**Kick-off: ride-on electric cart for technical schools**

Technical schools want a low four-wheel electric cart that students can drive, service and build on. Each school adds its own seat and body. We expect to make five a year.

**Use**
- One seated rider, 100 kg together with seat and body, on closed yards and hall floors, sometimes damp. Carts are stored indoors.
- 18 km/h on the level. The drive is rated 350 W at 36 V and runs for 0.7 h per charge.
- With the rider it must start on a 1:20 ramp. It must keep driving over ramp ends and 20 mm door sills.
- It must turn round in a 6 m lane.

**Safety**
- Foot brake and hand brake, each able to stop it from 18 km/h within 8 m on dry ground. It must stay parked on the 1:20 ramp.
- Braking cuts the drive. A key prevents unauthorised use, and the rider can reach an emergency stop.
- The foot brake takes 500 N at the pedal and the steering takes 60 N·m. Riders will haul themselves up by the steering with 400 N.
- Carts will nudge walls at walking pace, and the steering must survive that.

**Size**
- At most 1,700 mm long and 1,000 mm wide, wheels turned included.
- At most 50 kg, so that two adults can lift it.
- Nothing the rider steps over may be higher than 190 mm.

**Must fit**
- The schools' seats and bodies clamp to 20 mm square rails, 550 mm over the outside and 1,200 mm long.
- Their chargers give 42 V, 2 A through a 5.5 × 2.1 mm plug.

**Service**
- Wheels, battery and drive must come off with hand tools.

Our workshop and regular suppliers cover machining, casting, woodwork, sheet and tube work, plastics, composites, upholstery, welding, rubber, coating and electronics.

The designer's answer:

**1. Turn the brief into forces**

I allow 42 kg for the cart, so 142 kg with the rider.
- The 1:20 ramp takes 142 × 9.81 × 0.05 = 70 N. Rolling at 2% adds 28 N, so starting there needs about 98 N.
- At 18 km/h (5 m/s), 350 W gives 70 N. Level driving needs about 40 N.
- With the rider towards the back, a rear wheel carries about 500 N.

**2. Hang the deck between the wheels**

The wheels are 200 mm in diameter, so a deck above them breaks the 190 mm step limit. I put the floor between them, its top at 142.5 mm. The clamping rails on it reach 162.5 mm.

A front axle turning about one centre pivot would be simpler, but a kerb that one wheel hits then wrenches the steering at a lever of 375 mm. With its own kingpin for each front wheel, the lever is 72 mm. The floor narrows to 554 mm there, clear of the turned tyres.

**3. Clamp an aluminium floor between two steel frames**

The floor is 2.5 mm 5052 aluminium with an embossed tread, about 4.9 kg. The same sheet in steel adds some 9 kg and takes the cart past 50 kg. Aluminium cannot be welded to the steel chassis, so M6 bolts clamp it between the chassis and the top frame. Solid spacers keep the bolts from crushing the tubes.

The chassis sills are 20 × 20 × 3 mm S355 tube. A rider spread over 400 mm at mid-wheelbase gives 1,000 × (940/4 − 400/8) = 185 N·m, and the cart's own weight adds about 35 N·m. The drive wheel pushes up with about 220 N, 278 mm behind the rear axle, which adds 220 × 0.278 / 2 = 31 N·m. At the middle bolt hole each sill then sees 125,500 × 10 / 4,080 = 308 MPa, with the top rails and the welded spacer ignored. A 1.5 mm wall would reach 410 MPa, above yield. Cross members and top frame use 1.5 mm wall.

The rear axle is a fixed 20 mm bar. Its bending is 500 × 104 / 785 = 66 MPa.

**4. Steer through two tie rods**

The column leans back 40.5° to bring the handlebar to a seated rider. It turns ±42°. With an 84 mm drop arm and 128 mm steering arms, the wheels turn about asin(84 × sin 42° / 128) = 26°. The outer front tyre then needs a circle of about 5 m.

At 60 N·m the 20 × 2.5 mm column sees 56 MPa in torsion. The severe case is one wheel wedged near full lock. Its tie rod then carries 60 / (0.084 × cos 42°) = 960 N, and the 16 × 8 mm steering arm bends at about 300 MPa. Twist from its crank adds to that.

The linkage lies ahead of the axle, so a tube bumper stands 14 mm in front of it.

**5. Push with a sprung fifth wheel**

- *One driven rear wheel:* 150 N at 375 mm from the centre turns the cart with 56 N·m.
- *A solid driven rear axle:* it scrubs in tight turns or needs a differential.
- *A fifth wheel on a rigid mount:* it loses contact when the rear wheels climb a sill.

I use a hub motor in a trailing fork, on the centreline. All four road wheels run free.

The coil gives 19 N/mm × 23 mm = 437 N, acting 63 mm from the pivot. The wheel is 232 mm from it, so the spring gives 119 N there. Wheel and fork weight bring this to about 155 N. A polyurethane buffer inside the coil raises it to an estimated 220 N as the rider presses the air tyres down.

Peak torque is 15 N·m, or 150 N of thrust. Thrust acts below the pivot and adds 150 × 90/232 = 58 N of wheel load. Full thrust thus needs friction of 150/278 = 0.54, and the 1:20 start about 0.38.

The wheel rises 34 mm and sinks 38 mm. A 20 mm sill under the rear wheels needs 20 × (1 + 278/940) = 26 mm of droop.

**6. Brake both rear tyres with one bar**

The free rear wheels have no hubs for brakes. A pipe with two rubber sleeves swings against both tyres. The pedal pushes it through a rod. The hand lever pulls it by cable and also works the motor's drum brake. A lock on the lever serves for parking.

At 500 N and full stroke the rod carries at most 500 × 111/30 = 1,850 N. The 12 mm rod buckles at about 3.9 kN. The pipe is pushed right of its middle and held at its ends, so it could see about 335 MPa. The pedal's stop on the axle beam takes part of that load.

The right pivot locates the bar sideways. The left one floats 4 mm each way, because bar and chassis are welded separately.

**7. Keep the electrics in one removable box**

A 36 V, 12 Ah battery feeds a 30 A fuse, a contactor and a 17 A controller. All sit in a gasketed aluminium tray under the floor. Key and stop button are in series with the contactor's coil. Switches at the lever and the brake bar cut the motor.

Leads enter the right wall through keyed sockets with 9, 5, 3 and 2 poles, so none can be swapped. The motor cable and the drum cable run in push-in ties under the cross members and cross to the fork behind the last of them. The display's lead passes through a slit grommet in the floor.

**8. Buy what others make in quantity**

Bought: trolley wheels, 6804 bearings, hub motor, battery, controller, display with throttle, brake lever, stop button, rod ends, buffer and fasteners.

**Making, at five a year without dedicated dies**
- Tubes and bars: sawn, then drilled in jigs. Every tube welded shut needs a vent.
- Brackets, arms and fork plates: laser-cut; the steering arms are then cranked on the brake. Bush seats are reamed in line after welding, since welding pulls them.
- Floor: punched and embossed on a turret press, so the tread bars are straight-sided.
- Bushes, sleeves, hubs and spacers: turned.
- Stem and cap: milled from 6061. The handlebar is bent tube.
- Tray: laser-cut, folded and welded.
- Steel weldments: powder-coated. The column, rods, sleeves and wheel spacers are zinc-plated.

**Assembly**
1. Weld, ream and coat the chassis. Press in the bushes.
2. Fit knuckles, column, drop arm and tie rods.
3. Hang the brake bar. Fit the fork's buffer and spring, then the fork under them.
4. Lower the floor along the column tube, add the top frame and bolt through.
5. Fit pedal, push rod, stop button, stem, handlebar and controls.
6. Fit the wheels with washers and R-clips, then the motor.
7. Fill and close the tray on the bench, screw it on from below and plug in the leads.

For service, the wheels come off by pulling a clip, the motor by two nuts and its two cables, and the tray by six screws and four plugs.

**Check against the brief**
- Rider 100 kg: 308 MPa in the sill by a cautious sum, but at rest. Door sills add shocks, so these and the top rails' share of the load must be worked out before release; proof load to be tested.
- 18 km/h: met; 480 rpm × 0.628 m = 5.0 m/s. Trolley wheels are meant for slower work, so their life at this speed is to be tested. Wheels rated for 500 N at 18 km/h must replace them, perhaps with other bearings.
- 350 W, 36 V: met. 0.7 h: met at rated power, where 350 W at about 80% efficiency draws 12 A and the 12 Ah last about 1 h. At a steady 17 A they last 0.7 h only while the battery is new.
- 1:20 start: the motor gives 150 N for the 98 N needed; grip on damp ground is to be tested. A 1:10 ramp needs about 167 N and would stop it.
- Ramp ends and 20 mm sills: to be tested. The wheel travel is enough, but from rest a square 20 mm edge takes 60/80 of the axle load, far more than 150 N, so the cart needs a run-up. The schools must still say whether that will do; if not, their door sills need wedges. The lowest point, under the column, is 39 mm up unladen.
- 6 m lane: met, about 5 m. Full lock at full speed would slide or tip the cart, so riders must slow first. A sensor on the column must slow the motor as the wheels turn. It cannot brake a sudden swerve, so a tilt test must set the highest seat.
- Stopping in 8 m: to be tested. I estimate 2 m/s², or 6.3 m. Both controls share the brake bar, and the drum alone is far weaker. Wet tyres weaken the bar. Grooved sleeves must shed the water, with the damp stop measured too.
- Parking on 1:20: to be tested. A soft tyre loosens the hold. The drum must therefore hold alone, 70 N × 0.1 m = 7 N·m, tested nose down on a damp ramp, on hard tyres with the brake bar's cable unhooked. Nose down, the hold takes load off the drive wheel and needs friction of 70/(155 − 70 × 90/232) = 0.55.
- Drive cut and key: met. Emergency stop: it cuts the drive, but the button stands ahead of the column, about 170 mm down the column from the handlebar, so a seated rider's reach is to be tested. A button with a 22 mm clamp must replace it, on the left half of the handlebar with slack in its lead.
- Pedal 500 N: to be tested; the brake pipe is the weak spot. Both brakes hang on it, so its wall must be 4 mm: 335 MPa × 907/1,445 mm³ = 210 MPa, for 0.9 kg more.
- Steering 60 N·m: to be tested; the steering arm is close to yield with one wheel wedged. The arms must be 20 mm wide: 300 × (16/20)² = 192 MPa.
- Handlebar 400 N: column about 155 MPa, or 206 MPa with the twist from a pull on one grip; strut welds to be tested.
- Wall nudges: to be tested. The bumper is 550 mm wide, so a door post can still strike a front tyre and wrench its steering arm. It must reach across both front tyres, about 860 mm.
- Length: met, 1,517 mm. Width: met, 846 mm, about 860 mm over the front tyres at full lock.
- Mass: 42 kg estimated, about 43 kg with the thicker brake pipe, to be weighed.
- Step height: met, 168 mm over the bolt heads on the rails.
- Rails and charger plug: sizes met. The floor closes the rails' undersides, so the fit of the schools' clamps is to be tested. Clamps that reach round them need packers at the frame bolts and over the front ends of the sills; 10 mm makes the step 178 mm.
- Damp ground: not shown for the electrics. The tray has a gasket, but its charge socket only a dust cap. A sealing cap must replace that, and sealed plugs the open ones on the display's lead. The whole cart, its tray closed, must then pass a splash test.
- Hand-tool service: met.

The model that follows has none of these changes yet. No cart may be released before they are in it and tested, the packers only where a school's clamps need them.

design.py (build123d, millimetres) builds the pieces and their assembly, and ends with product, the parts list, where each made piece names the folder of its shop programs. Its other words: bodies: what moves as one, the first standing still; joins: how the copies of a body hold; joints: a tree, each at 0 in the pose drawn; stops: copies that meet at the end of a range; loops: pins that close a linkage; couples: gears, screws, belts and cables; rolls: how it runs on the floor; springs: their two ends; cables: drawn only; order: each copy with the way it comes from, and how far; show: about six seconds of the product at work; along: threaded on before the wire is fixed; bends: pressed aside as the other moves; carries: the load of its use; yearly: how many are made in a year; spec: the ratings, loads, sizes and flows of such a product; drives: what moves each axis; tools: tool points with their payload. Part 1 of 4:

FILE: design.py
"""Ride-on cart: a tread plate deck on four trolley wheels, steered by a handlebar and pushed by a sprung hub motor wheel.

x runs to the right, y forward from the rear end of the rails, z up from the ground.
"""
import math

from build123d import *


# ---- Top frame and floor
FRAME_L, FRAME_W = 1200, 550
TUBE, TUBE_WALL, BORE_R = 20, 1.5, 1
TUBE_R = TUBE_WALL + BORE_R
RAIL_X = (FRAME_W - TUBE) / 2
INNER_W = FRAME_W - 2 * TUBE
BOLT_YS = (18, FRAME_L / 2, FRAME_L - 18)
SPACER_D = 11  # welded into a tube where a bolt would crush it; both frames are then drilled through one jig
FLOOR_BOLT_HOLE = 8  # under the rails
VENT_D, CLIP_XS = 4, (98, 156, 180)  # these holes vent a tube that is welded shut, and take the cable clips
FLOOR_Z, FLOOR_T = 140, 2.5
DECK_Z = FLOOR_Z + FLOOR_T
FLOOR_LIP, FLOOR_REAR_X, FLOOR_FRONT_X = 12, 283, 277
WING_X, WING_YS, WING_R = 322, (326, 882), 20
FLOOR_SLOTS = ((24, 513, 22, 48), (210, 525, 10, 44))  # x, y, width, length
FLOOR_HOLES = ((6, 467, 8), (36, 467, 8), (38, 572, 8), (50, 710, 8), (197, 477, 8), (229, 477, 8), (229, 581, 8),
               (75, 132, 8), (204, 75, 6.6), (0, 532, 4), (19, 735, 4), (15, 804, 4))  # x, y, diameter
STRUT_SLOT, COLUMN_SLOT = (0, 1030, 28, 76), (0, 1086, 36, 68)
GROMMET_AT, GROMMET_HOLE = (89, 463), 10  # the display's lead goes down here
# Five-bar tread: embossed instead of rolled, so its bars are straight-sided, and it is flat under the rails and on the end lips
TREAD, TREAD_AT = 52, (10, 535)
BAR_L, BAR_CUT, BAR_W, BAR_H, BAR_PITCH = 28, 10, 2.5, 0.8, 7.9
BAR_MARGIN = 1.6

# ---- Wheels
WHEEL_R, TYRE_W, TYRE_WALL, LUGS, LUG_DEPTH = 100, 54, 6, 42, 3
RIM_R, BEAD_R, RIM_W, RIM_WALL, RIM_DISH, RIM_RIBS = 56, 49, 52, 3, 11, 6
FLANK_RINGS, FLANK_RING_D = (62, 76), 1.4  # the radii of the beads moulded on each flank
HUB_D, HUB_L = 40, 56
BEARING_D, BEARING_W = 32, 7  # 6804
AXLE_D, JOURNAL_D = 20, 19.96
RING_D, RING_T, AXLE_WASHER_T = 23.5, 2, 3
CLIP_HOLE, CLIP_WIRE = 4, 3
WHEEL_HALF = HUB_L / 2 + RING_T + AXLE_WASHER_T
PIN_AT, AXLE_END = WHEEL_HALF + CLIP_WIRE / 2 + 0.1, 42  # from the wheel's middle
TRACK, WHEELBASE, REAR_Y = 750, 940, 131
FRONT_Y, WHEEL_X, AXLE_Z = REAR_Y + WHEELBASE, TRACK / 2, WHEEL_R

# ---- Chassis under the floor
SILL_L, SILL_WALL, SILL_Z = 1090, 3, FLOOR_Z - TUBE
CROSS_YS = (22, 175, 330, 735, 1007)
STRINGER_X, FOOT_STRINGER_X = 68, 110
FOOT_STRINGER_L = CROSS_YS[4] - CROSS_YS[3] - TUBE
STRINGER_L, BAY_Y = CROSS_YS[3] - CROSS_YS[2] - TUBE, (CROSS_YS[2] + CROSS_YS[3]) / 2
PLATE_T = 5
BEAM, BEAM_WALL, BEAM_X = 30, 1.5, 283
HANGER_X = 266
BRACKET_YS, BRACKET_L, BRACKET_H = range(360, 849, 122), 42, 18
RIB_XS, RIB_END = (80, 190), 1170
BUMPER_Y, STAY_XS = 1260, (100, 220)  # it stands 14 mm ahead of the steering linkage
STAY_DIP, STAY_H, STAY_RAMP = 14, 26, 22  # the stays dip under the tie rods
CLEAR = {4: 4.5, 6: 6.6, 8: 8.5}  # clearance holes
WELD_PLAY = 0.3
BUSH_BORE, BUSH_SEAT, BUSH_FLANGE_D, BUSH_FLANGE_T = 12, 16, 24, 2.2
BUSH_TIGHT, RUN_PLAY = 0.05, 0.1  # pressing a bush in takes 0.04 of the play
END_PLAY, SIDE_PLAY = 0.2, 0.5  # between turned faces, and between weldments
FLOAT_PLAY = 4  # each way at the brake bar's left pivot, since bar and chassis are welded apart; the right pivot locates the bar
SLEEVE_L, FLOAT_SLEEVE_L = (PLATE_T + BUSH_FLANGE_T + 2 * play for play in (SIDE_PLAY, FLOAT_PLAY))

# ---- Knuckles
KINGPIN_X, KINGPIN_HEAD = 303, 18
KINGPIN_D, KINGPIN_SEAT, KINGPIN_SPIGOT = 16, 20, 15
BLOCK, BLOCK_TAIL = 25, 13
STUB_X = WHEEL_X - KINGPIN_X
KINGPIN_PLATE_L, CROSS_PIN_D = 58, 6
KINGPIN_FOOT, KINGPIN_NECK, ARM_Z = -22, 21, 28  # from the axle's height
ARM_L, ARM_W, ARM_T, ARM_ROOT_R, ARM_EYE_R, ACKERMANN = 128, 16, 8, 12, 10, 13
ARM_FLAT, ARM_DROP, ARM_BEND, ARM_BEND_R = 26, 15, 22, 12  # the arm dips under the floor

# ---- Steering column; its sizes run down the column from the handlebar's centre
BAR_Y, BAR_Z, LEAN = 824, 445, 40.5
STEERED, LOCK = -2.5, 42
COLUMN_D, COLUMN_BORE, COLUMN_TOP, COLUMN_END = 20, 15, 15, 521
COLUMN_PLAY = 0.04
HEAD_D, HEAD_WALL, HEAD_TOP, HEAD_END = 28, 2.5, 195, 494.5
HEAD_SEAT_D, HEAD_SEAT_L = 24, 22
HEAD_BUSH_L, HEAD_FLANGE_T, HEAD_BUSH_TIGHT, HEAD_BUSH_BORE = 20, 3, 0.1, 20.2  # the bore closes to 20.1 in its seat
COLLAR_D, COLLAR_L = 32, 12
FOOT_AT, FOOT_R = 436, 23
DROP_AT, DROP_L, DROP_W = HEAD_END + HEAD_FLANGE_T + END_PLAY, 84, 24
DROP_HUB_D, DROP_SPIGOT_D, DROP_PIN_AT, DROP_PIN_D = 30, 26, 513, 6
STOP_R, STOP_HEAD_D = 40, 13
STOP_ANGLE = LOCK + math.degrees(math.asin((DROP_W + STOP_HEAD_D) / 2 / STOP_R))
ROD_D, TIE_ROD_L, ROD_TAP, ROD_DRILL = 12, 278, 19, 23
BALL_D, BALL_W, EYE_D, EYE_W, ROD_END_L = 15.9, 12, 22, 9, 42  # rod end POS 8

# ---- Stem and handlebar
STEM_W, STEM_L, STEM_T, STEM_GAP = 44, 60, 16, 1
STEM_BOSS, STEM_BOSS_END, STEM_BOSS_R, STEM_PIN_AT, STEM_PIN_D = 30, 48, 2, 25, 6
STEM_SLIT, STEM_SLIT_AT, STEM_BOLT_X, STEM_BOLT_AT = 4, 22, -15, 39
STEM_SCREW_X, STEM_SCREW_Y = 11, 21
CAP_NEAR, CAP_FAR, CAP_CREST, CAP_BLEND, CAP_SEAT = 11.5, 16, 16, 6.5, 5
CAP_GROOVE_Y, CAP_GROOVE_W, CAP_GROOVE_Z, CAP_TAP, CAP_DRILL = 12, 2, 14.5, 10, 12
HANDLEBAR_D, HANDLEBAR_WALL, HANDLEBAR_X = 22, 2, 273  # one diameter throughout
SWEEP_START, SWEEP_ANGLE, SWEEP_R, SWEEP_RUN = 23, 26, 44, 33
SWEEP_X = SWEEP_START + 2 * SWEEP_R * math.sin(math.radians(SWEEP_ANGLE)) + SWEEP_RUN * math.cos(math.radians(SWEEP_ANGLE))
SWEEP_Y = 2 * SWEEP_R * (1 - math.cos(math.radians(SWEEP_ANGLE))) + SWEEP_RUN * math.sin(math.radians(SWEEP_ANGLE))
GRIP_D, GRIP_L, GRIP_END, GRIP_FLANGE, GRIP_STRETCH = 32, 133, 3, 35, 0.6
GRIP_PAD, GRIP_PAD_SLANT, GRIP_RIB_PITCH, GRIP_RIB_H = (20, 120), 9, 4, 0.5  # the ribbed pad, from the grip's outer end
CONTROLS_TILT, LEVER_TILT = 12, -78  # about the handlebar
DISPLAY_SIZE, DISPLAY_AT, DISPLAY_TILT = (64, 30, 20), (101, -19, 24), 32
SCREEN_SIZE, SCREEN_X, BEZEL, KEY_PAD_X, KEY_PAD_D = (31, 18), -7, (38, 22), 22, 19
TRIGGER_FROM, TRIGGER_TO, THROTTLE = -25, 25, 45
LEVER_PIVOT, LEVER_TIP, LEVER_BALL, LEVER_PULL, LEVER_T = (102, 31), 152, 6, 25, 8
LOCK_PIN_D, LOCK_PULL, LOCK_STROKE, LOCK_BARREL = 5, 22, 7, 17  # the parking lock holds the lever at this pull
BUTTON_Y, BUTTON_AT, HOUSING_D, HOUSING_L = 46, 195, 34, 46  # the stop button stands on the column tube's front
BUTTON_STROKE, BUTTON_STEM_D, BUTTON_BEZEL, SADDLE_T, BAND_W, BAND_T = 4, 18, 8, 3, 8, 0.5

# ---- Tyre brake
PIPE_D, PIPE_WALL, PIPE_L = 26.9, 2, 846  # 3/4 inch pipe
PIPE_THREAD_L, PIPE_PITCH = 14, 25.4 / 14  # its ends are threaded
PIPE_Y, PIPE_Z = 247, 65
HOSE_D, HOSE_BORE, HOSE_L = 32, 27, 68
BRAKE_Y, BRAKE_Z = 250, 102
BRAKE_EYE, CABLE_ARM_L, CABLE_ARM_LEAN = 31, 28, 6
HOOKS, HOOK_EYE_R, HOOK_HOLE = ((160, 100), (231, 120)), 6, 4  # y and z of the holes for the return spring, on the chassis and on the bar
HOOK_SEAT = 0.5  # a hook lies this far off its hole's centre
BRAKE_SPRING = dict(wire=2, outer=18, active_coils=11, free_length=55, fitted_length=round(math.dist(*HOOKS) - 2 * HOOK_SEAT, 1))
ADJUSTER_AT, SWITCH_AT, FLAG_AT = (310, 112), (285, 92), (285, 87)  # y and z
CABLE_OUT, CABLE_TAB_OUT, SWITCH_GAP, SWITCH_D, SWITCH_L = 5, 11, 1.5, 12, 35  # from the brake lug's face
PEDAL_X, PEDAL_Y, PEDAL_LEAN, PEDAL_UP, PEDAL_PIN, PEDAL_DOWN = 116, 1027, 22, 135, 44, 58
PEDAL_SLOT, PAD_SIZE, PAD_T = (PEDAL_X, 1062, 28, 66), (50, 40), 3
PEDAL_BUSH_D, PEDAL_BUSH_BORE, PEDAL_BUSH_L = 14, 10, 24
PEDAL_SPACER_D, PUSH_ROD_L = 12, 679
TAB_BOLT_AT = (143, 1047)

# ---- Drive fork and hub motor
FORK_X, FORK_H = 41, 40
DRIVE_Y, DRIVE_W, DRIVE_RIM_R = -147, 50, 74
FORK_Y, FORK_Z, FORK_EYE_R, FORK_TOE, FORK_TOE_R = 85, 90, 14, (40, -12), 6
BRIDGE_Z, BRIDGE_L, BRIDGE_T, BRIDGE_HOLE = 48, 40, 8, 22
SEAT_D, SEAT_T, SEAT_SPIGOT, SPIGOT_L = 38, 3, 27.5, 4
BUFFER_D, BUFFER_BORE, BUFFER_L = 20, 8.5, 50  # elastomer spring ISO 10069-1
POST_FLANGE_T, POST_PIN_L = 3, 30
FORK_SPRING_L = SILL_Z - POST_FLANGE_T - BRIDGE_Z - BRIDGE_T - SEAT_T
FORK_SPRING = dict(wire=4.5, outer=37.5, active_coils=6, free_length=81, fitted_length=FORK_SPRING_L)
MOTOR_HOOK_AT, MOTOR_HOOK_HOLE = 18, 6  # the axle washers hook into the fork plates
MOTOR_AXLE_D, MOTOR_FLATS, MOTOR_AXLE_X = 12, 10, 65
DRUM_PIVOT, DRUM_ARM_L, LEVER_ARM_L = (-27, 0), 46, 24  # the drum cable's two levers

# ---- Battery tray and electrics
TRAY_T, TRAY_R, TRAY_W, TRAY_L, TRAY_LIP, TRAY_Z = 2, 2.5, 311, 407, 2, 58  # TRAY_Z is its inside
TRAY_X = (STRINGER_X - RAIL_X) / 2
COVER_SIZE, TRAY_OPENING, TRAY_RIM_T, TRAY_RIM_HOLE = (RAIL_X + STRINGER_X + TUBE, 417), (293, 381), 3, 8
COVER_NOTCH = (19, 18)  # round the nut of a frame bolt
LID_T, GASKET_T, GASKET_SQUEEZE = 3, 5, 1.5
TRAY_TOP = SILL_Z - LID_T - GASKET_T + GASKET_SQUEEZE - TRAY_RIM_T
RIVET_NUT_D, RIVET_NUT_HEAD, RIVET_NUT_FLANGE = 9, 13, 1
TRAY_SCREW_YS = (BAY_Y - 150, BAY_Y, BAY_Y + 150)
TRAY_SCREWS = [(x, y) for x in (-RAIL_X, STRINGER_X) for y in TRAY_SCREW_YS]
BATTERY, BATTERY_AT, BATTERY_PLAY, BATTERY_PLUG = (150, 230, 45), (-145, 465), 1, (50, 11, 22)  # the plug: right of and above the middle, and its length
MAT_T, MAT_SQUEEZE, MAT_RIM, CRADLE_H = 5, 1.5, 20, 25
STRAP_W, STRAP_Y, STRAP_SCREW_X, STRAP_L = 30, 70, 90, 196
BATTERY_Z = TRAY_Z + TRAY_T + MAT_T - MAT_SQUEEZE
STRAP_HOLES = [(sx * STRAP_SCREW_X, sy * STRAP_Y) for sy in (-1, 1) for sx in (-1, 1)]
PANEL_Z, PANEL_HOLE, KEY_Y, SOCKET_Y, SOCKET_HOLE = 86, 22.5, 650, 605, 8.2  # in the left wall
MOTOR_SOCKET_Y, MOTOR_SOCKET_D, MOTOR_PLUG_D, MOTOR_PLUG_L = 420, 20, 13, 34  # in the right wall
SIGNAL_YS, SIGNAL_SOCKET_D, SIGNAL_PLUG_D, SIGNAL_PLUG_L = (590, 618, 646), 12, 8.5, 24  # display, brake switch, stop button
SIGNAL_POLES = (5, 3, 2)  # no plug enters another lead's socket
POLE_R, POLE_D, POLE_HOLE, POLE_L = 2, 0.8, 1.3, 4
SOCKET_BACK, SOCKET_FLANGE_T, SOCKET_NOSE = 14, 3, 12
CONTROLLER_AT, CONTROLLER_SIZE, CONTROLLER_HOLES = (-8, 520), (66, 104, 36), ((-20, -59), (20, -59), (-20, 59), (20, 59))
CONTACTOR_AT, CONTACTOR_HOLES = (-45, 670), ((0, -27), (0, 27))
FUSE_AT, FUSE_HOLES = (5, 672), ((0, -37), (0, 37))
BOARD_AT, BOARD_SIZE, BOARD_T, STANDOFF_L, STANDOFF_D = (-130, 660), (84, 64), 1.6, 10, 4.2
BOARD_HOLES = [(sx * (BOARD_SIZE[0] / 2 - 4), sy * (BOARD_SIZE[1] / 2 - 4)) for sx in (-1, 1) for sy in (-1, 1)]
BOARD_TERMINALS = {"supply": (16, 25, 90), "coil": (-14, 25, 90), "key": (-35, 12, 180), "stop": (-35, -8, 180),
                   "controller": (0, -25, 270), "charge": (22, -25, 270)}  # x, y, the way it faces
TERMINAL_PITCH = 5.08
UNIT_FOOT_T = 3
CLIP_FOOT, CLIP_LOOP = 1.9, 6.6
UNIT_SCREWS = [(x + u, y + v) for (x, y), holes in ((CONTROLLER_AT, CONTROLLER_HOLES), (CONTACTOR_AT, CONTACTOR_HOLES), (FUSE_AT, FUSE_HOLES)) for u, v in holes]
STRAP_SCREWS = [(BATTERY_AT[0] + u, BATTERY_AT[1] + v) for u, v in STRAP_HOLES]
STANDOFFS = [(BOARD_AT[0] + u, BOARD_AT[1] + v) for u, v in BOARD_HOLES]

# ---- Standard parts
HEX = {4: 7, 6: 10, 8: 13, 12: 18}  # across flats
BOLT_HEAD = {6: 4, 8: 5.3}
LOCK_NUT = {4: (3.2, 5), 6: (5.2, 7), 8: (6.8, 9.2), 12: (10.8, 14.4)}  # height of the hexagon, and in all
WASHER = {6: (6.4, 12, 1.6), 8: (8.4, 16, 1.6), 12: (13, 24, 2.5), 20: (21, 37, AXLE_WASHER_T)}
BUTTON_HEAD = {4: (7.6, 2.2, 2.5), 6: (10.5, 3.3, 4), 8: (14, 4.4, 5)}  # across, high, key
JAM_NUT_T = 4

SIDES = (-1, 1)
ON_BASE = (Align.CENTER, Align.CENTER, Align.MIN)
HANGING = (Align.CENTER, Align.CENTER, Align.MAX)


def sin(angle):
    return math.sin(math.radians(angle))


def cos(angle):
    return math.cos(math.radians(angle))


def turned(u, v, angle):
    return u * cos(angle) - v * sin(angle), u * sin(angle) + v * cos(angle)


def solve(gap, low, high):
    """The value between low and high at which gap() is nil."""
    for _ in range(40):
        middle = (low + high) / 2
        low, high = (middle, high) if gap(low) * gap(middle) > 0 else (low, middle)
    return middle


def band(a, ra, b, rb):
    """The four corners where the two tangents touch the circles about a and b."""
    way = math.degrees(math.atan2(b[1] - a[1], b[0] - a[0]))
    lean = math.degrees(math.acos((ra - rb) / math.dist(a, b)))
    return [(c[0] + r * cos(way + s * lean), c[1] + r * sin(way + s * lean)) for c, r, s in ((a, ra, -1), (b, rb, -1), (b, rb, 1), (a, ra, 1))]


def link(a, ra, b, rb):
    """A sketch: two eyes and the web between them."""
    with BuildSketch() as outline:
        Polygon(*band(a, ra, b, rb), align=None)
        for centre, r in ((a, ra), (b, rb)):
            with Locations(centre):
                Circle(r)
    return outline.sketch


def revolved(*profile):
    """A round piece about z, from the (radius, z) corners of its section."""
    with BuildPart() as piece:
        with BuildSketch(Plane.XZ):
            Polygon(*profile, align=None)
        revolve(axis=Axis.Z)
    return piece.part


def ring(bore, outside, length):
    with BuildPart() as piece:
        with BuildSketch():
            Circle(outside / 2)
            Circle(bore / 2, mode=Mode.SUBTRACT)
        extrude(amount=length)
    return piece.part


def square_tube(start, end, holes=(), size=TUBE, wall=TUBE_WALL):
    """Square tube along z. A hole is (z, the way its wall faces, diameter, whether it goes through both walls)."""
    with BuildPart() as tube:
        with BuildSketch(Plane.XY.offset(start)):
            RectangleRounded(size, size, wall + BORE_R)
            RectangleRounded(size - 2 * wall, size - 2 * wall, BORE_R, mode=Mode.SUBTRACT)
        extrude(amount=end - start)
        for z, (u, v), d, through in holes:
            with Locations(Plane((0, 0, z), z_dir=(u, v, 0))):
                Cylinder(d / 2, size, align=Align.CENTER if through else ON_BASE, mode=Mode.SUBTRACT)
    return tube.part


# ================================================================ Deck
FLOOR_BOLTS = [(s * RAIL_X, y) for y in BOLT_YS for s in SIDES] + [TAB_BOLT_AT]
FLOOR_ROUNDS = [*FLOOR_HOLES, *((x, y, FLOOR_BOLT_HOLE) for x, y in FLOOR_BOLTS[:-1]), (*TAB_BOLT_AT, CLEAR[6]), (*GROMMET_AT, GROMMET_HOLE)]
FLOOR_WINDOWS = (FLOOR_SLOTS[0], STRUT_SLOT, PEDAL_SLOT)
FLOOR_OBROUNDS = (FLOOR_SLOTS[1], COLUMN_SLOT)
FLOOR_EDGE = [(FLOOR_REAR_X, -FLOOR_LIP), (FLOOR_REAR_X, WING_YS[0]), (WING_X, WING_YS[0]), (WING_X, WING_YS[1]),
              (FLOOR_FRONT_X, WING_YS[1]), (FLOOR_FRONT_X, FRAME_L + FLOOR_LIP)]  # the right half


def on_tread(x, y):
    """Whether a bar's ridge may lie here: clear of rails, edges, holes, washer and grommet."""
    foot = (2 * BAR_H + BAR_W / 2) * sin(45) + 0.8
    edge = foot + BAR_MARGIN
    field = abs(x) <= INNER_W / 2 - foot and TUBE + foot <= y <= FRAME_L - TUBE - foot
    lip = abs(x) <= FLOOR_REAR_X - edge and edge - FLOOR_LIP <= y <= -foot
    corner = math.hypot(max(abs(x) - WING_X + WING_R, 0), max(WING_YS[0] + WING_R - y, y - WING_YS[1] + WING_R, 0))
    wing = abs(x) >= FRAME_W / 2 + foot and corner <= WING_R - edge
    if not (field or lip or wing):
        return False
    rounds = [*FLOOR_ROUNDS, (*TAB_BOLT_AT, WASHER[6][1] - 2), (*GROMMET_AT, GROMMET_HOLE + 3)]
    return all(math.hypot(x - u, y - v) >= d / 2 + edge for u, v, d in rounds) and not any(
        abs(x - u) < w / 2 + edge and abs(y - v) < l / 2 + edge for u, v, w, l in FLOOR_WINDOWS + FLOOR_OBROUNDS)


def tread_bars():
    """Each bar as (x, y, angle, length, row): five to a cell, neighbouring cells crosswise, shortened where they meet something."""
    bars, reach = [], math.ceil(FRAME_L / TREAD) + 3
    for i, j in ((i, j) for i in range(-reach, reach) for j in range(-reach, reach + 1) if (i + j) % 2 == 0):
        angle = -45 if i % 2 else 45
        for k in range(-2, 3):
            def at(along):
                u, v = turned(along, k * BAR_PITCH, angle)
                return TREAD_AT[0] + i * TREAD / 2 + u, TREAD_AT[1] + j * TREAD / 2 + v
            marks = "".join("x" if on_tread(*at(s - BAR_L / 2)) else " " for s in range(BAR_L + 1))
            run = max(marks.split(), key=len, default="")
            if len(run) > BAR_CUT:
                length = len(run) - 1
                bars.append((*at(marks.index(run) + (length - BAR_L) / 2), angle, length, (i - j) // 2))
    return bars


def floor_blank():
    with BuildPart() as blank:
        with BuildSketch() as outline:
            Polygon(*FLOOR_EDGE, *((-x, y) for x, y in reversed(FLOOR_EDGE)), align=None)
            fillet([v for v in outline.vertices() if abs(v.X) > WING_X - 1], WING_R)
            for x, y, d in FLOOR_ROUNDS:
                with Locations((x, y)):
                    Circle(d / 2, mode=Mode.SUBTRACT)
            for x, y, w, l in FLOOR_WINDOWS:
                with Locations((x, y)):
                    Rectangle(w, l, mode=Mode.SUBTRACT)
            for x, y, w, l in FLOOR_OBROUNDS:
                with Locations((x, y)):
                    SlotOverall(l, w, rotation=90, mode=Mode.SUBTRACT)
        extrude(amount=FLOOR_T)
    return blank.part


def tread_bar(length):
    with BuildPart() as bar:
        with BuildSketch():
            Rectangle(length + 2 * BAR_H, BAR_W + 2 * BAR_H)
        extrude(amount=BAR_H, taper=45)
    return bar.faces().sort_by(Axis.Z)


def make_floor():
    """The blank with the bars raised in both of its faces, one slanting row of cells after the other."""
    blank, bars, skin = floor_blank(), tread_bars(), []
    shapes = {length: tread_bar(length) for length in {bar[3] for bar in bars}}
    across, reach = Vector(1, -1, 0).normalized(), math.ceil(FRAME_L / TREAD)
    for row in range(-reach, reach):
        strip = blank & Location((TREAD_AT[0] + row * TREAD, TREAD_AT[1], 0), 45) * Box(3 * FRAME_L, TREAD * sin(45), 4 * FLOOR_T)
        for face in strip.faces() if strip else ():
            way, z = face.normal_at(), face.center().Z
            if abs(way.Z) > 0.5:
                here = [(Location((x, y, z), angle), shapes[length]) for x, y, angle, length, r in bars if r == row and face.is_inside((x, y, z))]
                skin.append(Face(face.outer_wire(), [*face.inner_wires(), *(bar[0].outer_wire().moved(place) for place, bar in here)]))
                skin += [slope.moved(place) for place, bar in here for slope in bar[1:]]
            elif face.geom_type != GeomType.PLANE or abs(way.dot(across)) < 0.99:
                skin.append(face)
    return Part([Solid(Shell(skin))])


def spacer_seats(ys):
    return [(y, (0, 1), SPACER_D + WELD_PLAY, True) for y in ys]


def make_side_rail():
    return square_tube(0, FRAME_L, spacer_seats(BOLT_YS))


def make_frame_spacer():
    """Its ends are chamfered for the weld."""
    return sleeve(CLEAR[6], SPACER_D, TUBE, 0.8)


def make_cross_tube():
    """End rail of the top frame, and cross member of the chassis."""
    return square_tube(-INNER_W / 2, INNER_W / 2, [(x, (0, 1), VENT_D, False) for x in CLIP_XS])


def make_tube_cap(wall):
    """Its ribs are drawn as they lie in the tube"""
    plug = TUBE - 2 * wall + 0.06
    with BuildPart() as cap:
        with BuildSketch():
            RectangleRounded(TUBE, TUBE, wall + BORE_R)
        extrude(amount=3)
        chamfer(cap.edges().group_by(Axis.Z)[-1], 0.8)
        with BuildSketch():
            RectangleRounded(plug, plug, BORE_R)
            Rectangle(plug - 4, plug - 4, mode=Mode.SUBTRACT)
        extrude(amount=-10)
    return cap.part


# ================================================================ Chassis
def sill(*holes):
    return square_tube(0, SILL_L, [*spacer_seats(BOLT_YS[:2]), *holes], wall=SILL_WALL)


def make_right_sill():
    return sill()


def make_left_sill():
    return sill(*((y, (0, 1), RIVET_NUT_D, False) for y in TRAY_SCREW_YS))


def make_left_stringer():
    return square_tube(-STRINGER_L / 2, STRINGER_L / 2, [(0, (0, 1), VENT_D, False)])


def make_right_stringer():
    return square_tube(-STRINGER_L / 2, STRINGER_L / 2, [(y - BAY_Y, (0, 1), RIVET_NUT_D, False) for y in TRAY_SCREW_YS])


def make_foot_stringer():
    return square_tube(-FOOT_STRINGER_L / 2, FOOT_STRINGER_L / 2, [(0, (0, 1), VENT_D, False)])


def make_wing_bracket():
    """Stands out from the sill under a wing of the floor."""
    with BuildPart() as bracket:
        with BuildSketch():
            Polygon((0, 0), (0, -BRACKET_H), (PLATE_T, -BRACKET_H), (BRACKET_L, -PLATE_T), (BRACKET_L, 0), align=None)
        extrude(amount=PLATE_T)
    return bracket.part


def make_toe_rib():
    """Carries the floor from the front cross member, over the axle beam, to the front rail."""
    start, rear, front, low = CROSS_YS[4] + TUBE / 2 - FRONT_Y, -BEAM / 2 - 4, BEAM / 2 + 4, AXLE_Z + BEAM / 2 - FLOOR_Z
    with BuildPart() as rib:
        with BuildSketch():
            Polygon((start, 0), (start, -BRACKET_H), (rear, low), (front, low), (RIB_END - FRONT_Y, -8), (RIB_END - FRONT_Y, 0), align=None)
        extrude(amount=PLATE_T)
    return rib.part


def make_axle_beam():
    return square_tube(-BEAM_X, BEAM_X, size=BEAM, wall=BEAM_WALL)


def make_bumper():
    """Takes a knock from the front before the steering linkage does."""
    return square_tube(-FRAME_W / 2, FRAME_W / 2)


def make_bumper_stay():
    """From the axle beam's front face, under the tie rods, to the bumper; the beam's centre is its origin."""
    root, end, low = BEAM / 2, BUMPER_Y - TUBE / 2 - FRONT_Y, -STAY_DIP - STAY_H
    root_half, end_half = BEAM / 2 - TUBE_R, TUBE / 2 - TUBE_R
    with BuildPart() as stay:
        with BuildSketch() as outline:
            Polygon((root, root_half), (root, -root_half), (root + 3 * STAY_RAMP, low), (end - STAY_RAMP, low), (end, -end_half - STAY_DIP), (end, end_half),
                    (end - PLATE_T, end_half), (end - STAY_RAMP, -STAY_DIP), (root + 4 * STAY_RAMP, -STAY_DIP), (root + STAY_RAMP, root_half), align=None)
            fillet([v for v in outline.vertices() if root + 1 < v.X < end - PLATE_T - 1], 10)
        extrude(amount=PLATE_T)
    return stay.part


def make_kingpin_plate():
    with BuildPart() as plate:
        with BuildSketch():
            Rectangle(KINGPIN_PLATE_L, BEAM, align=(Align.MAX, Align.CENTER))
            Circle(BEAM / 2)
            Circle(KINGPIN_SEAT / 2, mode=Mode.SUBTRACT)
        extrude(amount=PLATE_T)
    return plate.part


def hanger(start, end, pivot):
    """A plate that hangs under the chassis from y = start to end, round the rear axle (its origin) and a pivot bolt."""
    top, bolt = SILL_Z - AXLE_Z, (pivot[0] - REAR_Y, pivot[1] - AXLE_Z)
    rear, front = sorted(((0, -AXLE_D), (bolt[0], bolt[1] - 14)))  # its lower edge leaves the brake pipe room to swing
    with BuildPart() as plate:
        with BuildSketch() as outline:
            Polygon((start - REAR_Y, top), (start - REAR_Y, top - 10), (rear[0] - 18, rear[1]), (front[0] + 18, front[1]),
                    (end - REAR_Y, top - 10), (end - REAR_Y, top), align=None)
            fillet([v for v in outline.vertices() if v.Y < top - 1], 10)
            Circle((AXLE_D + WELD_PLAY) / 2, mode=Mode.SUBTRACT)
            with Locations(bolt):
                Circle(CLEAR[8] / 2, mode=Mode.SUBTRACT)
        extrude(amount=PLATE_T)
    return plate.part


def make_axle_hanger():
    return hanger(REAR_Y - 40, BRAKE_Y + 35, (BRAKE_Y, BRAKE_Z))


def make_fork_lug():
    return hanger(CROSS_YS[0] - TUBE / 2, CROSS_YS[1] + TUBE / 2, (FORK_Y, FORK_Z))


REAR_PIN_XS = [s * (WHEEL_X + t * PIN_AT) for s in SIDES for t in SIDES]
JOURNAL_X = WHEEL_X - PIN_AT - 5


def make_rear_axle():
    end = WHEEL_X + AXLE_END
    half = [(AXLE_D / 2, JOURNAL_X), (JOURNAL_D / 2, JOURNAL_X), (JOURNAL_D / 2, end - 0.8), (JOURNAL_D / 2 - 0.45, end), (0, end)]
    with BuildPart() as axle:
        add(revolved(*((r, -z) for r, z in reversed(half)), *half))
        with Locations(*(Plane((0, 0, z), z_dir=(1, 0, 0)) for z in REAR_PIN_XS)):
            Cylinder(CLIP_HOLE / 2, 2 * AXLE_D, mode=Mode.SUBTRACT)
    return axle.part


STRUT_H = BAR_Z - FLOOR_Z - (CROSS_YS[4] - BAR_Y) * cos(LEAN) / sin(LEAN)  # from the strut's foot to the column's axis


def make_column_strut():
    """Its top is coped to the column tube."""
    with BuildPart() as strut:
        add(square_tube(0, STRUT_H, [(TUBE, (0, 1), VENT_D, False)]))
        with Locations(Location((0, 0, STRUT_H), (LEAN, 0, 0))):
            Cylinder(HEAD_D / 2, 4 * TUBE, mode=Mode.SUBTRACT)
    return strut.part


def make_column_tube():
    """Both ends are reamed for the bushes."""
    length = HEAD_END - HEAD_TOP
    with BuildPart() as head:
        add(ring(HEAD_D - 2 * HEAD_WALL, HEAD_D, length))
        with Locations((0, 0, 0), (0, 0, length - HEAD_SEAT_L)):
            Cylinder(HEAD_SEAT_D / 2, HEAD_SEAT_L, align=ON_BASE, mode=Mode.SUBTRACT)
    return head.part


FOOT_BACK = (BAR_Y + FOOT_AT * sin(LEAN) - FRONT_Y - BEAM / 2) / cos(LEAN)  # its rear edge lies on the axle beam


def make_column_foot():
    with BuildPart() as foot:
        with BuildSketch():
            Rectangle(2 * FOOT_R, FOOT_BACK, align=(Align.CENTER, Align.MAX))
            Circle(FOOT_R)
            Circle((HEAD_D + WELD_PLAY) / 2, mode=Mode.SUBTRACT)
        extrude(amount=PLATE_T)
    return foot.part


STOP_SCREWS = [turned(0, STOP_R, s * STOP_ANGLE) for s in SIDES]


def make_stop_plate():
    with BuildPart() as plate:
        with BuildSketch():
            for at in STOP_SCREWS:
                add(link((0, 0), FOOT_R, at, 12))
            Circle((HEAD_D + WELD_PLAY) / 2, mode=Mode.SUBTRACT)
            with Locations(*STOP_SCREWS):
                Circle(CLEAR[8] / 2, mode=Mode.SUBTRACT)
        extrude(amount=PLATE_T)
    return plate.part


def make_pedal_lug():
    with BuildPart() as lug:
        with BuildSketch():
            Rectangle(FRONT_Y - BEAM / 2 - PEDAL_Y, 22, align=(Align.MIN, Align.CENTER))
            Circle(11)
            Circle(CLEAR[6] / 2, mode=Mode.SUBTRACT)
        extrude(amount=PLATE_T)
    return lug.part


def make_floor_tab():
    """Backs the floor beside the pedal."""
    with BuildPart() as tab:
        with BuildSketch():
            Rectangle(TUBE, TAB_BOLT_AT[1] - CROSS_YS[4] - TUBE / 2, align=(Align.CENTER, Align.MAX))
            Circle(TUBE / 2)
            Circle(CLEAR[6] / 2, mode=Mode.SUBTRACT)
        extrude(amount=PLATE_T)
    return tab.part


def make_spring_tab():
    """Hangs from the rear face of a cross member; its nose, with the hole for the spring's hook, is its origin and points along the spring."""
    face, low = CROSS_YS[1] - TUBE / 2 - HOOKS[0][0], SILL_Z + TUBE_R - HOOKS[0][1]
    knee, top = (-HOOK_EYE_R - 5, -3), low + TUBE - 2 * TUBE_R
    with BuildPart() as tab:
        with BuildSketch():
            add(link((0, 0), HOOK_EYE_R, knee, HOOK_EYE_R))
            Polygon((knee[0] - HOOK_EYE_R, knee[1]), (knee[0] + HOOK_EYE_R, knee[1]), (knee[0] + HOOK_EYE_R, low - 10), (face, low), (face, top),
                    (face - 10, top), (knee[0] - HOOK_EYE_R, low), align=None)
            Circle(HOOK_HOLE / 2, mode=Mode.SUBTRACT)
        extrude(amount=PLATE_T)
    return tab.part


def make_cable_tab():
    """Hangs under a cross member, whose underside is its origin; it carries the brake cable's adjuster and the brake switch."""
    adjuster, switch = ((y - CROSS_YS[2], z - SILL_Z) for y, z in (ADJUSTER_AT, SWITCH_AT))
    land = TUBE / 2 - TUBE_R
    with BuildPart() as tab:
        with BuildSketch():
            add(link(adjuster, -adjuster[1], switch, SWITCH_D))
            add(link((0, -land), land, switch, SWITCH_D))
            Polygon((adjuster[0], 0), (adjuster[0], -2 * land), (land, -land), (land, 0), align=None)
            for at, d in ((adjuster, CLEAR[6]), (switch, SWITCH_D + WELD_PLAY)):
                with Locations(at):
                    Circle(d / 2, mode=Mode.SUBTRACT)
        extrude(amount=PLATE_T)
    return tab.part


def make_spring_post():
    """Welded under the rear cross member by its flange: a spigot for the coil, and a pin for the buffer inside it."""
    r, pin, shoulder = SEAT_SPIGOT / 2, BUFFER_BORE / 2 + 0.1, POST_FLANGE_T + SPIGOT_L
    return revolved((0, 0), (SEAT_D / 2, 0), (SEAT_D / 2, POST_FLANGE_T), (r, POST_FLANGE_T), (r, shoulder - 1), (r - 1, shoulder), (pin, shoulder),
                    (pin, shoulder + POST_PIN_L - 1), (pin - 1, shoulder + POST_PIN_L), (0, shoulder + POST_PIN_L))


def tapped_hole(d, core, thread, drilled):
    """The room of a blind tapped hole that runs down from z = 0, with the drill's point."""
    return revolved((0, 0), (0, -drilled - 0.3 * core), (core / 2, -drilled), (core / 2, -thread), (d / 2, -thread), (d / 2, 0))


def flanged_bush(bore, outside, length, flange_d, flange_t):
    """The flange's underside is z = 0; the shank, with its lead-in, points up."""
    r = outside / 2
    return revolved((bore / 2, -flange_t), (flange_d / 2, -flange_t), (flange_d / 2, 0), (r, 0), (r, length - 0.6), (r - 0.35, length), (bore / 2, length))


def make_flanged_bush():
    return flanged_bush(BUSH_BORE, BUSH_SEAT + BUSH_TIGHT, PLATE_T, BUSH_FLANGE_D, BUSH_FLANGE_T)


def make_kingpin_bush():
    return flanged_bush(KINGPIN_D, KINGPIN_SEAT + BUSH_TIGHT, PLATE_T, BUSH_FLANGE_D, BUSH_FLANGE_T)


def sleeve(bore, outside, length, edge=0.3):
    r = outside / 2
    return revolved((bore / 2, 0), (r - edge, 0), (r, edge), (r, length - edge), (r - edge, length), (bore / 2, length))


def make_pivot_sleeve():
    return sleeve(8.2, BUSH_BORE - RUN_PLAY, SLEEVE_L)


def make_floating_sleeve():
    """The brake bar's left bush finds its own place along it."""
    return sleeve(8.2, BUSH_BORE - RUN_PLAY, FLOAT_SLEEVE_L)


# ================================================================ Steering
def make_knuckle():
    """Square bar with the stub axle turned on it; the kingpin's axis is z."""
    shoulder, end, r = STUB_X - WHEEL_HALF, STUB_X + AXLE_END, JOURNAL_D / 2
    with BuildPart() as knuckle:
        with BuildSketch(Plane.YZ.offset(-BLOCK_TAIL)):
            Rectangle(BLOCK, BLOCK)
        extrude(amount=BLOCK_TAIL + shoulder)
        add(revolved((0, shoulder), (r, shoulder), (r, end - 1), (r - 1, end), (0, end)), rotation=(0, 90, 0))
        Cylinder(KINGPIN_D / 2, BLOCK, mode=Mode.SUBTRACT)
        Cylinder(CROSS_PIN_D / 2, BLOCK, rotation=(90, 0, 0), mode=Mode.SUBTRACT)
        with Locations((STUB_X + PIN_AT, 0, 0)):
            Cylinder(CLIP_HOLE / 2, BLOCK, mode=Mode.SUBTRACT)
    return knuckle.part


def make_kingpin():
    r, head, spigot = (KINGPIN_D - RUN_PLAY) / 2, KINGPIN_HEAD / 2, KINGPIN_SPIGOT / 2
    with BuildPart() as pin:
        add(revolved((0, KINGPIN_FOOT), (r - 1, KINGPIN_FOOT), (r, KINGPIN_FOOT + 1), (r, KINGPIN_NECK), (head, KINGPIN_NECK), (head, ARM_Z),
                     (spigot, ARM_Z), (spigot, ARM_Z + ARM_T), (0, ARM_Z + ARM_T)))
        Cylinder(CROSS_PIN_D / 2, BLOCK, rotation=(90, 0, 0), mode=Mode.SUBTRACT)
    return pin.part


ARM_SLOPE = (ARM_DROP - (2 * ARM_BEND_R + ARM_T) * (1 - cos(ARM_BEND))) / sin(ARM_BEND)  # the straight between its bends
ARM_RUN = (2 * ARM_BEND_R + ARM_T) * sin(ARM_BEND) + ARM_SLOPE * cos(ARM_BEND)


def arm_outline(length):
    with BuildSketch() as outline:
        Rectangle(length, ARM_W, align=(Align.MIN, Align.CENTER))
        Circle(ARM_ROOT_R)
        Circle((KINGPIN_SPIGOT + WELD_PLAY) / 2, mode=Mode.SUBTRACT)
        with Locations((length, 0)):
            Circle(ARM_EYE_R)
            Circle(CLEAR[8] / 2, mode=Mode.SUBTRACT)
    return outline.sketch


def make_steering_arm():
    """Flat bar along x, cranked down so that its eye passes under the floor."""
    with BuildPart() as arm:
        with BuildSketch(Plane.XZ) as side:
            for z, radii, way in ((0, (ARM_BEND_R, ARM_BEND_R + ARM_T), 1), (ARM_T, (ARM_BEND_R + ARM_T, ARM_BEND_R), -1)):
                first = (ARM_FLAT + radii[0] * sin(ARM_BEND), z - radii[0] * (1 - cos(ARM_BEND)))
                second = (first[0] + ARM_SLOPE * cos(ARM_BEND), first[1] - ARM_SLOPE * sin(ARM_BEND))
                with BuildLine():
                    Polyline((-ARM_W, -2 * ARM_DROP), (-ARM_W, z), (ARM_FLAT, z))
                    RadiusArc((ARM_FLAT, z), first, radii[0])
                    Line(first, second)
                    RadiusArc(second, (ARM_FLAT + ARM_RUN, z - ARM_DROP), -radii[1])
                    Polyline((ARM_FLAT + ARM_RUN, z - ARM_DROP), (ARM_L + ARM_W, z - ARM_DROP), (ARM_L + ARM_W, -2 * ARM_DROP), (-ARM_W, -2 * ARM_DROP))
                if way > 0:
                    under = make_face(mode=Mode.PRIVATE)
                else:
                    make_face()
            add(under, mode=Mode.SUBTRACT)
        extrude(amount=ARM_W, both=True)
        extrude(arm_outline(ARM_L), amount=2 * ARM_DROP, both=True, mode=Mode.INTERSECT)
    return arm.part


def make_column():
    """Ground tube; z = 0 is the handlebar's centre."""
    with BuildPart() as column:
        with Locations((0, 0, -COLUMN_END)):
            add(ring(COLUMN_BORE, COLUMN_D - COLUMN_PLAY, COLUMN_END - COLUMN_TOP))
        with Locations((0, 0, -STEM_PIN_AT)):
            Cylinder(STEM_PIN_D / 2, 2 * COLUMN_D, rotation=(90, 0, 0), mode=Mode.SUBTRACT)
        with Locations((0, 0, -DROP_PIN_AT)):
            Cylinder(DROP_PIN_D / 2, 2 * COLUMN_D, rotation=(0, 90, 0), mode=Mode.SUBTRACT)
    return column.part


def make_column_bush():
    return flanged_bush(HEAD_BUSH_BORE, HEAD_SEAT_D + HEAD_BUSH_TIGHT, HEAD_BUSH_L, HEAD_D, HEAD_FLANGE_T)


def make_collar():
    with BuildPart() as collar:
        add(sleeve(COLUMN_D, COLLAR_D, COLLAR_L, 0.8))
        with Locations(Plane((0, 0, COLLAR_L / 2), z_dir=(0, 1, 0))):
            Cylinder(3, COLLAR_D, align=ON_BASE, mode=Mode.SUBTRACT)
    return collar.part


def make_drop_arm():
    with BuildPart() as arm:
        with BuildSketch():
            add(link((0, 0), DROP_W / 2, (0, DROP_L), DROP_W / 2))
            Circle(DROP_HUB_D / 2 + 5)
            Circle((DROP_SPIGOT_D + WELD_PLAY) / 2, mode=Mode.SUBTRACT)
            with Locations((0, DROP_L)):
                Circle(CLEAR[8] / 2, mode=Mode.SUBTRACT)
        extrude(amount=PLATE_T)
    return arm.part


DROP_HUB_L = COLUMN_END - DROP_AT - PLATE_T


def make_drop_hub():
    """The drop arm lies on its shoulder, z = 0."""
    r, big, small = COLUMN_D / 2, DROP_HUB_D / 2, DROP_SPIGOT_D / 2
    with BuildPart() as hub:
        add(revolved((r, -DROP_HUB_L), (big - 0.8, -DROP_HUB_L), (big, 0.8 - DROP_HUB_L), (big, 0), (small, 0), (small, PLATE_T), (r, PLATE_T)))
        with Locations((0, 0, DROP_AT + PLATE_T - DROP_PIN_AT)):
            Cylinder(DROP_PIN_D / 2, 2 * DROP_HUB_D, rotation=(0, 90, 0), mode=Mode.SUBTRACT)
    return hub.part


def tapped_rod(length):
    """Both threads are right-handed"""
    with BuildPart() as rod:
        Cylinder(ROD_D / 2, length)
        with Locations((0, 0, length / 2), Location((0, 0, -length / 2), (180, 0, 0))):
            add(tapped_hole(8, 6.8, ROD_TAP, ROD_DRILL), mode=Mode.SUBTRACT)
    return rod.part


def make_tie_rod():
    return tapped_rod(TIE_ROD_L)


def make_rod_end():
    """POS 8: the eye's axis is z, the M8 shank points to +x."""
    with BuildPart() as end:
        Cylinder(EYE_D / 2, EYE_W)
        Cylinder(4, ROD_END_L, rotation=(0, 90, 0), align=ON_BASE)
        Sphere(BALL_D / 2 + 0.05, mode=Mode.SUBTRACT)
    return end.part


def make_rod_ball():
    with BuildPart() as ball:
        Sphere(BALL_D / 2)
        Box(EYE_D, EYE_D, BALL_W, mode=Mode.INTERSECT)
        Cylinder(4.02, BALL_W, mode=Mode.SUBTRACT)
    return ball.part


STEM_SCREWS = [[(s * STEM_SCREW_X, t * STEM_SCREW_Y) for s in SIDES] for t in SIDES]  # the near pair, the far pair


def stem_boss():
    """A sketch: the boss reaches further to the left, where its pinch screw lies."""
    with BuildSketch() as outline:
        with Locations((-STEM_W / 2, 0)):
            RectangleRounded((STEM_W + STEM_BOSS) / 2, STEM_BOSS, STEM_BOSS_R, align=(Align.MIN, Align.CENTER))
    return outline.sketch


def make_stem():
    """The lower half of the handlebar clamp. Its slit socket is pinched on the column, and a tight pin through both clocks it."""
    with BuildPart() as stem:
        with BuildSketch(Plane.XY.offset(-STEM_T)):
            RectangleRounded(STEM_W, STEM_L, 1)
        extrude(amount=STEM_T - STEM_GAP / 2)
        with BuildSketch(Plane.XY.offset(-STEM_BOSS_END)):
            add(stem_boss())
        extrude(amount=STEM_BOSS_END - STEM_T)
        Cylinder(HANDLEBAR_D / 2, STEM_W, rotation=(0, 90, 0), mode=Mode.SUBTRACT)
        with Locations((0, 0, -COLUMN_TOP)):
            Cylinder(COLUMN_D / 2, STEM_BOSS_END, align=HANGING, mode=Mode.SUBTRACT)
        with BuildSketch(Plane.YZ):
            with Locations((0, -STEM_BOSS_END)):
                SlotOverall(2 * (STEM_BOSS_END - STEM_SLIT_AT), STEM_SLIT, rotation=90)
        extrude(amount=-STEM_W / 2, mode=Mode.SUBTRACT)
        with Locations((0, 0, -STEM_PIN_AT)):
            Cylinder(STEM_PIN_D / 2, STEM_BOSS, rotation=(90, 0, 0), mode=Mode.SUBTRACT)
        for way, d in ((90, CLEAR[6]), (-90, 6)):  # clear behind the slit, tapped ahead of it
            with Locations(Location((STEM_BOLT_X, 0, -STEM_BOLT_AT), (way, 0, 0))):
                Cylinder(d / 2, STEM_BOSS, align=ON_BASE, mode=Mode.SUBTRACT)
        for pair, d in zip(STEM_SCREWS, (6, CLEAR[6])):
            with Locations(*pair):
                Cylinder(d / 2, STEM_T, align=HANGING, mode=Mode.SUBTRACT)
    return stem.part


def cap_outline():
    """The cap from its end: a low near flange, the round crest, and the high far side."""
    with BuildSketch() as outline:
        with Locations((0, STEM_GAP / 2)):
            Rectangle(STEM_L / 2, CAP_NEAR - STEM_GAP / 2, align=(Align.MAX, Align.MIN))
            Rectangle(STEM_L / 2, CAP_FAR - STEM_GAP / 2, align=(Align.MIN, Align.MIN))
        Circle(CAP_CREST)
        split(bisect_by=Plane((0, STEM_GAP / 2, 0), z_dir=(0, 1, 0)))
        fillet([v for v in outline.vertices() if abs(v.Y - CAP_NEAR) < 0.01 and v.X > -CAP_CREST], CAP_BLEND)
    return outline.sketch


def make_stem_cap():
    with BuildPart() as cap:
        with BuildSketch(Plane.YZ):
            add(cap_outline())
            Circle(HANDLEBAR_D / 2, mode=Mode.SUBTRACT)
        extrude(amount=STEM_W / 2, both=True)
        with Locations((0, CAP_GROOVE_Y, CAP_GROOVE_Z)):
            Box(STEM_W, CAP_GROOVE_W, CAP_FAR, align=ON_BASE, mode=Mode.SUBTRACT)
        with Locations(*((x, y, CAP_SEAT) for x, y in STEM_SCREWS[0])):
            Cylinder(11 / 2, CAP_FAR, align=ON_BASE, mode=Mode.SUBTRACT)
            Cylinder(CLEAR[6] / 2, CAP_FAR, mode=Mode.SUBTRACT)
        with Locations(*(Location((x, y, STEM_GAP / 2), (180, 0, 0)) for x, y in STEM_SCREWS[1])):
            add(tapped_hole(6, 5, CAP_TAP, CAP_DRILL), mode=Mode.SUBTRACT)
    return cap.part


def make_handlebar():
    with BuildPart() as bar:
        with BuildLine() as path:
            centre = Line((0, 0), (SWEEP_START, 0))
            back = JernArc(centre @ 1, centre % 1, SWEEP_R, -SWEEP_ANGLE)
            run = PolarLine(back @ 1, SWEEP_RUN, -SWEEP_ANGLE)
            out = JernArc(run @ 1, run % 1, SWEEP_R, SWEEP_ANGLE)
            Line(out @ 1, (HANDLEBAR_X, -SWEEP_Y))
        with BuildSketch(Plane.YZ):
            Circle(HANDLEBAR_D / 2)
            Circle(HANDLEBAR_D / 2 - HANDLEBAR_WALL, mode=Mode.SUBTRACT)
        sweep(path=path.wire())
        mirror(about=Plane.YZ)
    return bar.part


# ================================================================ Controls on the handlebar, bought; x runs along the bar
def make_grip():
    """Flanged at both ends; a seam runs round the ribbed pad on its +x side."""
    r, flange, bore, l = GRIP_D / 2, GRIP_FLANGE / 2, (HANDLEBAR_D - GRIP_STRETCH) / 2, GRIP_L
    with BuildSketch(Plane.XZ) as pad:
        Polygon((8, GRIP_PAD[0]), (GRIP_D, GRIP_PAD[0]), (GRIP_D, GRIP_PAD[1]), (8 - (GRIP_PAD[1] - GRIP_PAD[0]) * sin(GRIP_PAD_SLANT), GRIP_PAD[1]), align=None)
        fillet(pad.vertices().sort_by(Axis.Y)[:2].sort_by(Axis.X)[0], 6)
    with BuildPart() as ribs:
        for z in range(GRIP_PAD[0] + GRIP_RIB_PITCH, GRIP_PAD[1] - 1, GRIP_RIB_PITCH):
            with Locations((0, 0, z)):
                add(ring(GRIP_D - GRIP_RIB_H, GRIP_FLANGE, GRIP_RIB_PITCH / 4))
        extrude(pad.sketch, amount=GRIP_D, both=True, mode=Mode.INTERSECT)
    with BuildPart() as seam:
        extrude(offset(pad.sketch, 0.5, mode=Mode.PRIVATE) - offset(pad.sketch, -0.4, mode=Mode.PRIVATE), amount=GRIP_D, both=True)
        add(ring(GRIP_D - 1.2, GRIP_FLANGE, l), mode=Mode.INTERSECT)
    with BuildPart() as grip:
        add(revolved((0, 0), (flange - 2, 0), (flange, 2), (flange, 5), (r - 0.5, 6), (r - 0.5, 8), (r + 0.3, 9), (r + 0.3, l - 11), (r - 1, l - 10),
                     (r - 1, l - 6), (flange, l - 4), (flange, l - 1), (flange - 1, l), (bore, l), (bore, GRIP_END), (0, GRIP_END)))
        add([ribs.part, seam.part], mode=Mode.SUBTRACT)
    return grip.part

def sector(inner, outer, start, end):
    """A sketch: part of a ring."""
    with BuildSketch() as outline:
        Circle(outer)
        Circle(inner, mode=Mode.SUBTRACT)
        Polygon((0, 0), *(turned(2 * outer, 0, start + (end - start) * k / 6) for k in range(7)), align=None, mode=Mode.INTERSECT)
    return outline.sketch


DISPLAY_FACE = Location(DISPLAY_AT, (DISPLAY_TILT, 0, 0)) * Pos(0, 0, DISPLAY_SIZE[2] / 2)


def make_display():
    """Scooter display with its clamp and the seat of the finger throttle."""
    with BuildPart() as display:
        with Locations(DISPLAY_FACE):
            Box(*DISPLAY_SIZE, align=HANGING)
        fillet(display.edges(), 4)
        with BuildSketch(Plane.YZ.offset(120)):
            Circle(18)
            add(sector(17, 22, TRIGGER_TO + THROTTLE, TRIGGER_FROM + 360))
        extrude(amount=19)
        with BuildSketch(Plane.YZ.offset(120)):  # the neck, which blends the clamp into the case
            add(link((0, 0), 17, DISPLAY_AT[1:], DISPLAY_SIZE[2] / 2 - 1))
        neck = extrude(amount=12, mode=Mode.PRIVATE)
        add(neck.fillet(2, neck.edges().filter_by(Axis.X, reverse=True)))
        with BuildSketch(Plane.YZ.offset(109)):
            Circle(13)
        extrude(amount=12)
        with BuildSketch(Plane.YZ):
            Circle(HANDLEBAR_D / 2)
        extrude(amount=HANDLEBAR_X, mode=Mode.SUBTRACT)
        with BuildSketch(Plane(DISPLAY_FACE * Pos(SCREEN_X, 0))):
            RectangleRounded(*BEZEL, 2)
        extrude(amount=-0.5, mode=Mode.SUBTRACT)
        with Locations(DISPLAY_FACE * Pos(SCREEN_X, 0)):
            Box(*SCREEN_SIZE, 1.8, align=HANGING, mode=Mode.SUBTRACT)
        with Locations(DISPLAY_FACE * Pos(KEY_PAD_X, 0, -4)):  # the round pad with its two keys
            add(sleeve(0, KEY_PAD_D, 4.8, 0.6))
            with Locations(*((0, s * 4.2, 4.8) for s in SIDES)):
                Cylinder(3.2, 1, align=ON_BASE)
    return display.part


def make_screen():
    with BuildPart() as screen:
        Box(*SCREEN_SIZE, 1.2, align=ON_BASE)
    return screen.part


def make_throttle():
    with BuildPart() as throttle:
        with BuildSketch(Plane.YZ.offset(111)):
            Circle(16)
            add(sector(15, 19, TRIGGER_FROM, TRIGGER_TO))
            Circle(13.1, mode=Mode.SUBTRACT)
        extrude(amount=8.8)
        with BuildSketch(Plane.YZ.offset(111)) as paddle:
            add(sector(18.3, 27, TRIGGER_FROM, TRIGGER_TO))
            fillet([v for v in paddle.vertices() if math.hypot(v.X, v.Y) > 26], 3)
        extrude(amount=22)
    return throttle.part


LEVER_HEEL = (LEVER_PIVOT[0] - 7, 44, 60)  # the face on which the blade rests: x, and from y to y
LEVER_END = (LEVER_TIP, (GRIP_D / 2 + 0.5 + LEVER_BALL - LEVER_PIVOT[1] + LEVER_TIP * sin(LEVER_PULL)) / cos(LEVER_PULL))  # pulled, it meets the grip

LOCK_AT = tuple(at + off for at, off in zip(LEVER_PIVOT, turned(LEVER_HEEL[0] - LEVER_PIVOT[0] - LOCK_PIN_D / 2, 16, -LOCK_PULL)))  # behind the blade's heel
NIPPLE_Y, ADJUSTER_ZS = LEVER_PIVOT[1] + LEVER_ARM_L, (-4, 4)


def make_lever_perch():
    """Clamp, fork and two cable adjusters of the brake lever, with its switch inside and the parking lock's barrel underneath."""
    x, y = LEVER_PIVOT
    with BuildPart() as perch:
        with BuildSketch():
            Polygon((93, 8), (107, 8), (107, 23), (x + 7, y - 3), (x + 7, y + 5), (x + 2.5, y + 21), (LEVER_HEEL[0], LEVER_HEEL[2]), (76, LEVER_HEEL[2] - 1),
                    (76, 44), (88, 34), (93, 20), align=None)
        extrude(amount=8, both=True)
        with Locations((LEVER_HEEL[0], y - 8)):
            Box(30, 50, LEVER_T + 0.4, align=(Align.MIN, Align.MIN, Align.CENTER), mode=Mode.SUBTRACT)
        with Locations(LEVER_PIVOT):
            Cylinder(2.5, 19)
        with Locations((100, 0)):
            Cylinder(15, 14, rotation=(0, 90, 0))
            Cylinder(HANDLEBAR_D / 2, 40, rotation=(0, 90, 0), mode=Mode.SUBTRACT)
        with Locations(*((71, NIPPLE_Y, z) for z in ADJUSTER_ZS)):
            Cylinder(3.6, 12, rotation=(0, 90, 0))
        with Locations((*LOCK_AT, -LOCK_BARREL)):
            Cylinder(LOCK_PIN_D - 0.4, LOCK_BARREL - 7, align=ON_BASE)
            Cylinder(LOCK_PIN_D / 2 + 0.05, LOCK_BARREL, align=ON_BASE, mode=Mode.SUBTRACT)
            with Locations((0, 0, 1)):
                Cylinder(LOCK_PIN_D / 2 + 1, LOCK_STROKE + 1, align=ON_BASE, mode=Mode.SUBTRACT)
    return perch.part


def make_lock_pin():
    """Pushed in behind the pulled blade, it holds both brakes on, and springs out at the next pull. The barrel's end is z = 0"""
    r, tip, button = LOCK_PIN_D / 2, LOCK_BARREL - LEVER_T / 2 - 0.4, -LOCK_STROKE - 0.5
    return revolved((0, button - 2), (r + 1, button - 2), (r + 1.5, button), (r, button), (r, 1), (r + 0.9, 1), (r + 0.9, 2), (r, 2), (r, tip - 0.4), (r - 0.4, tip), (0, tip))


def make_lever_blade():
    x, y = LEVER_PIVOT
    knee, tip = (x + 34, y + 27), (x + LEVER_END[0], y + LEVER_END[1])
    with BuildPart() as blade:
        with BuildSketch():
            Polygon((LEVER_HEEL[0] + 0.5, y), (x + 6.5, y), (x + 16, y + 20), knee, (x + 10, LEVER_HEEL[2]), (LEVER_HEEL[0], LEVER_HEEL[2]),
                    (LEVER_HEEL[0], LEVER_HEEL[1]), align=None)
            add(link((x + 12, y + 22), 7, knee, 6))
            add(link(knee, 6, (x + 85, y + 36), 4.5))
            add(link((x + 85, y + 36), 4.5, tip, 3.5))
            with Locations(LEVER_PIVOT):
                Circle(6.5)
                Circle(2.55, mode=Mode.SUBTRACT)
        extrude(amount=LEVER_T / 2, both=True)
        with Locations(tip):
            Sphere(LEVER_BALL)
    return blade.part


def make_stop_button():
    """The mushroom head; the flange on its stem is shut in the housing, whose top is z = 0"""
    r, head = BUTTON_STEM_D / 2, BUTTON_BEZEL + BUTTON_STROKE
    return revolved((0, -2), (r + 2, -2), (r + 2, 0), (r, 0), (r, head), (14, head), (20, head + 4), (20, head + 10), (14, head + 15), (0, head + 16))


BAND_ZS = (-BAND_W - 1, 1 - HOUSING_L)
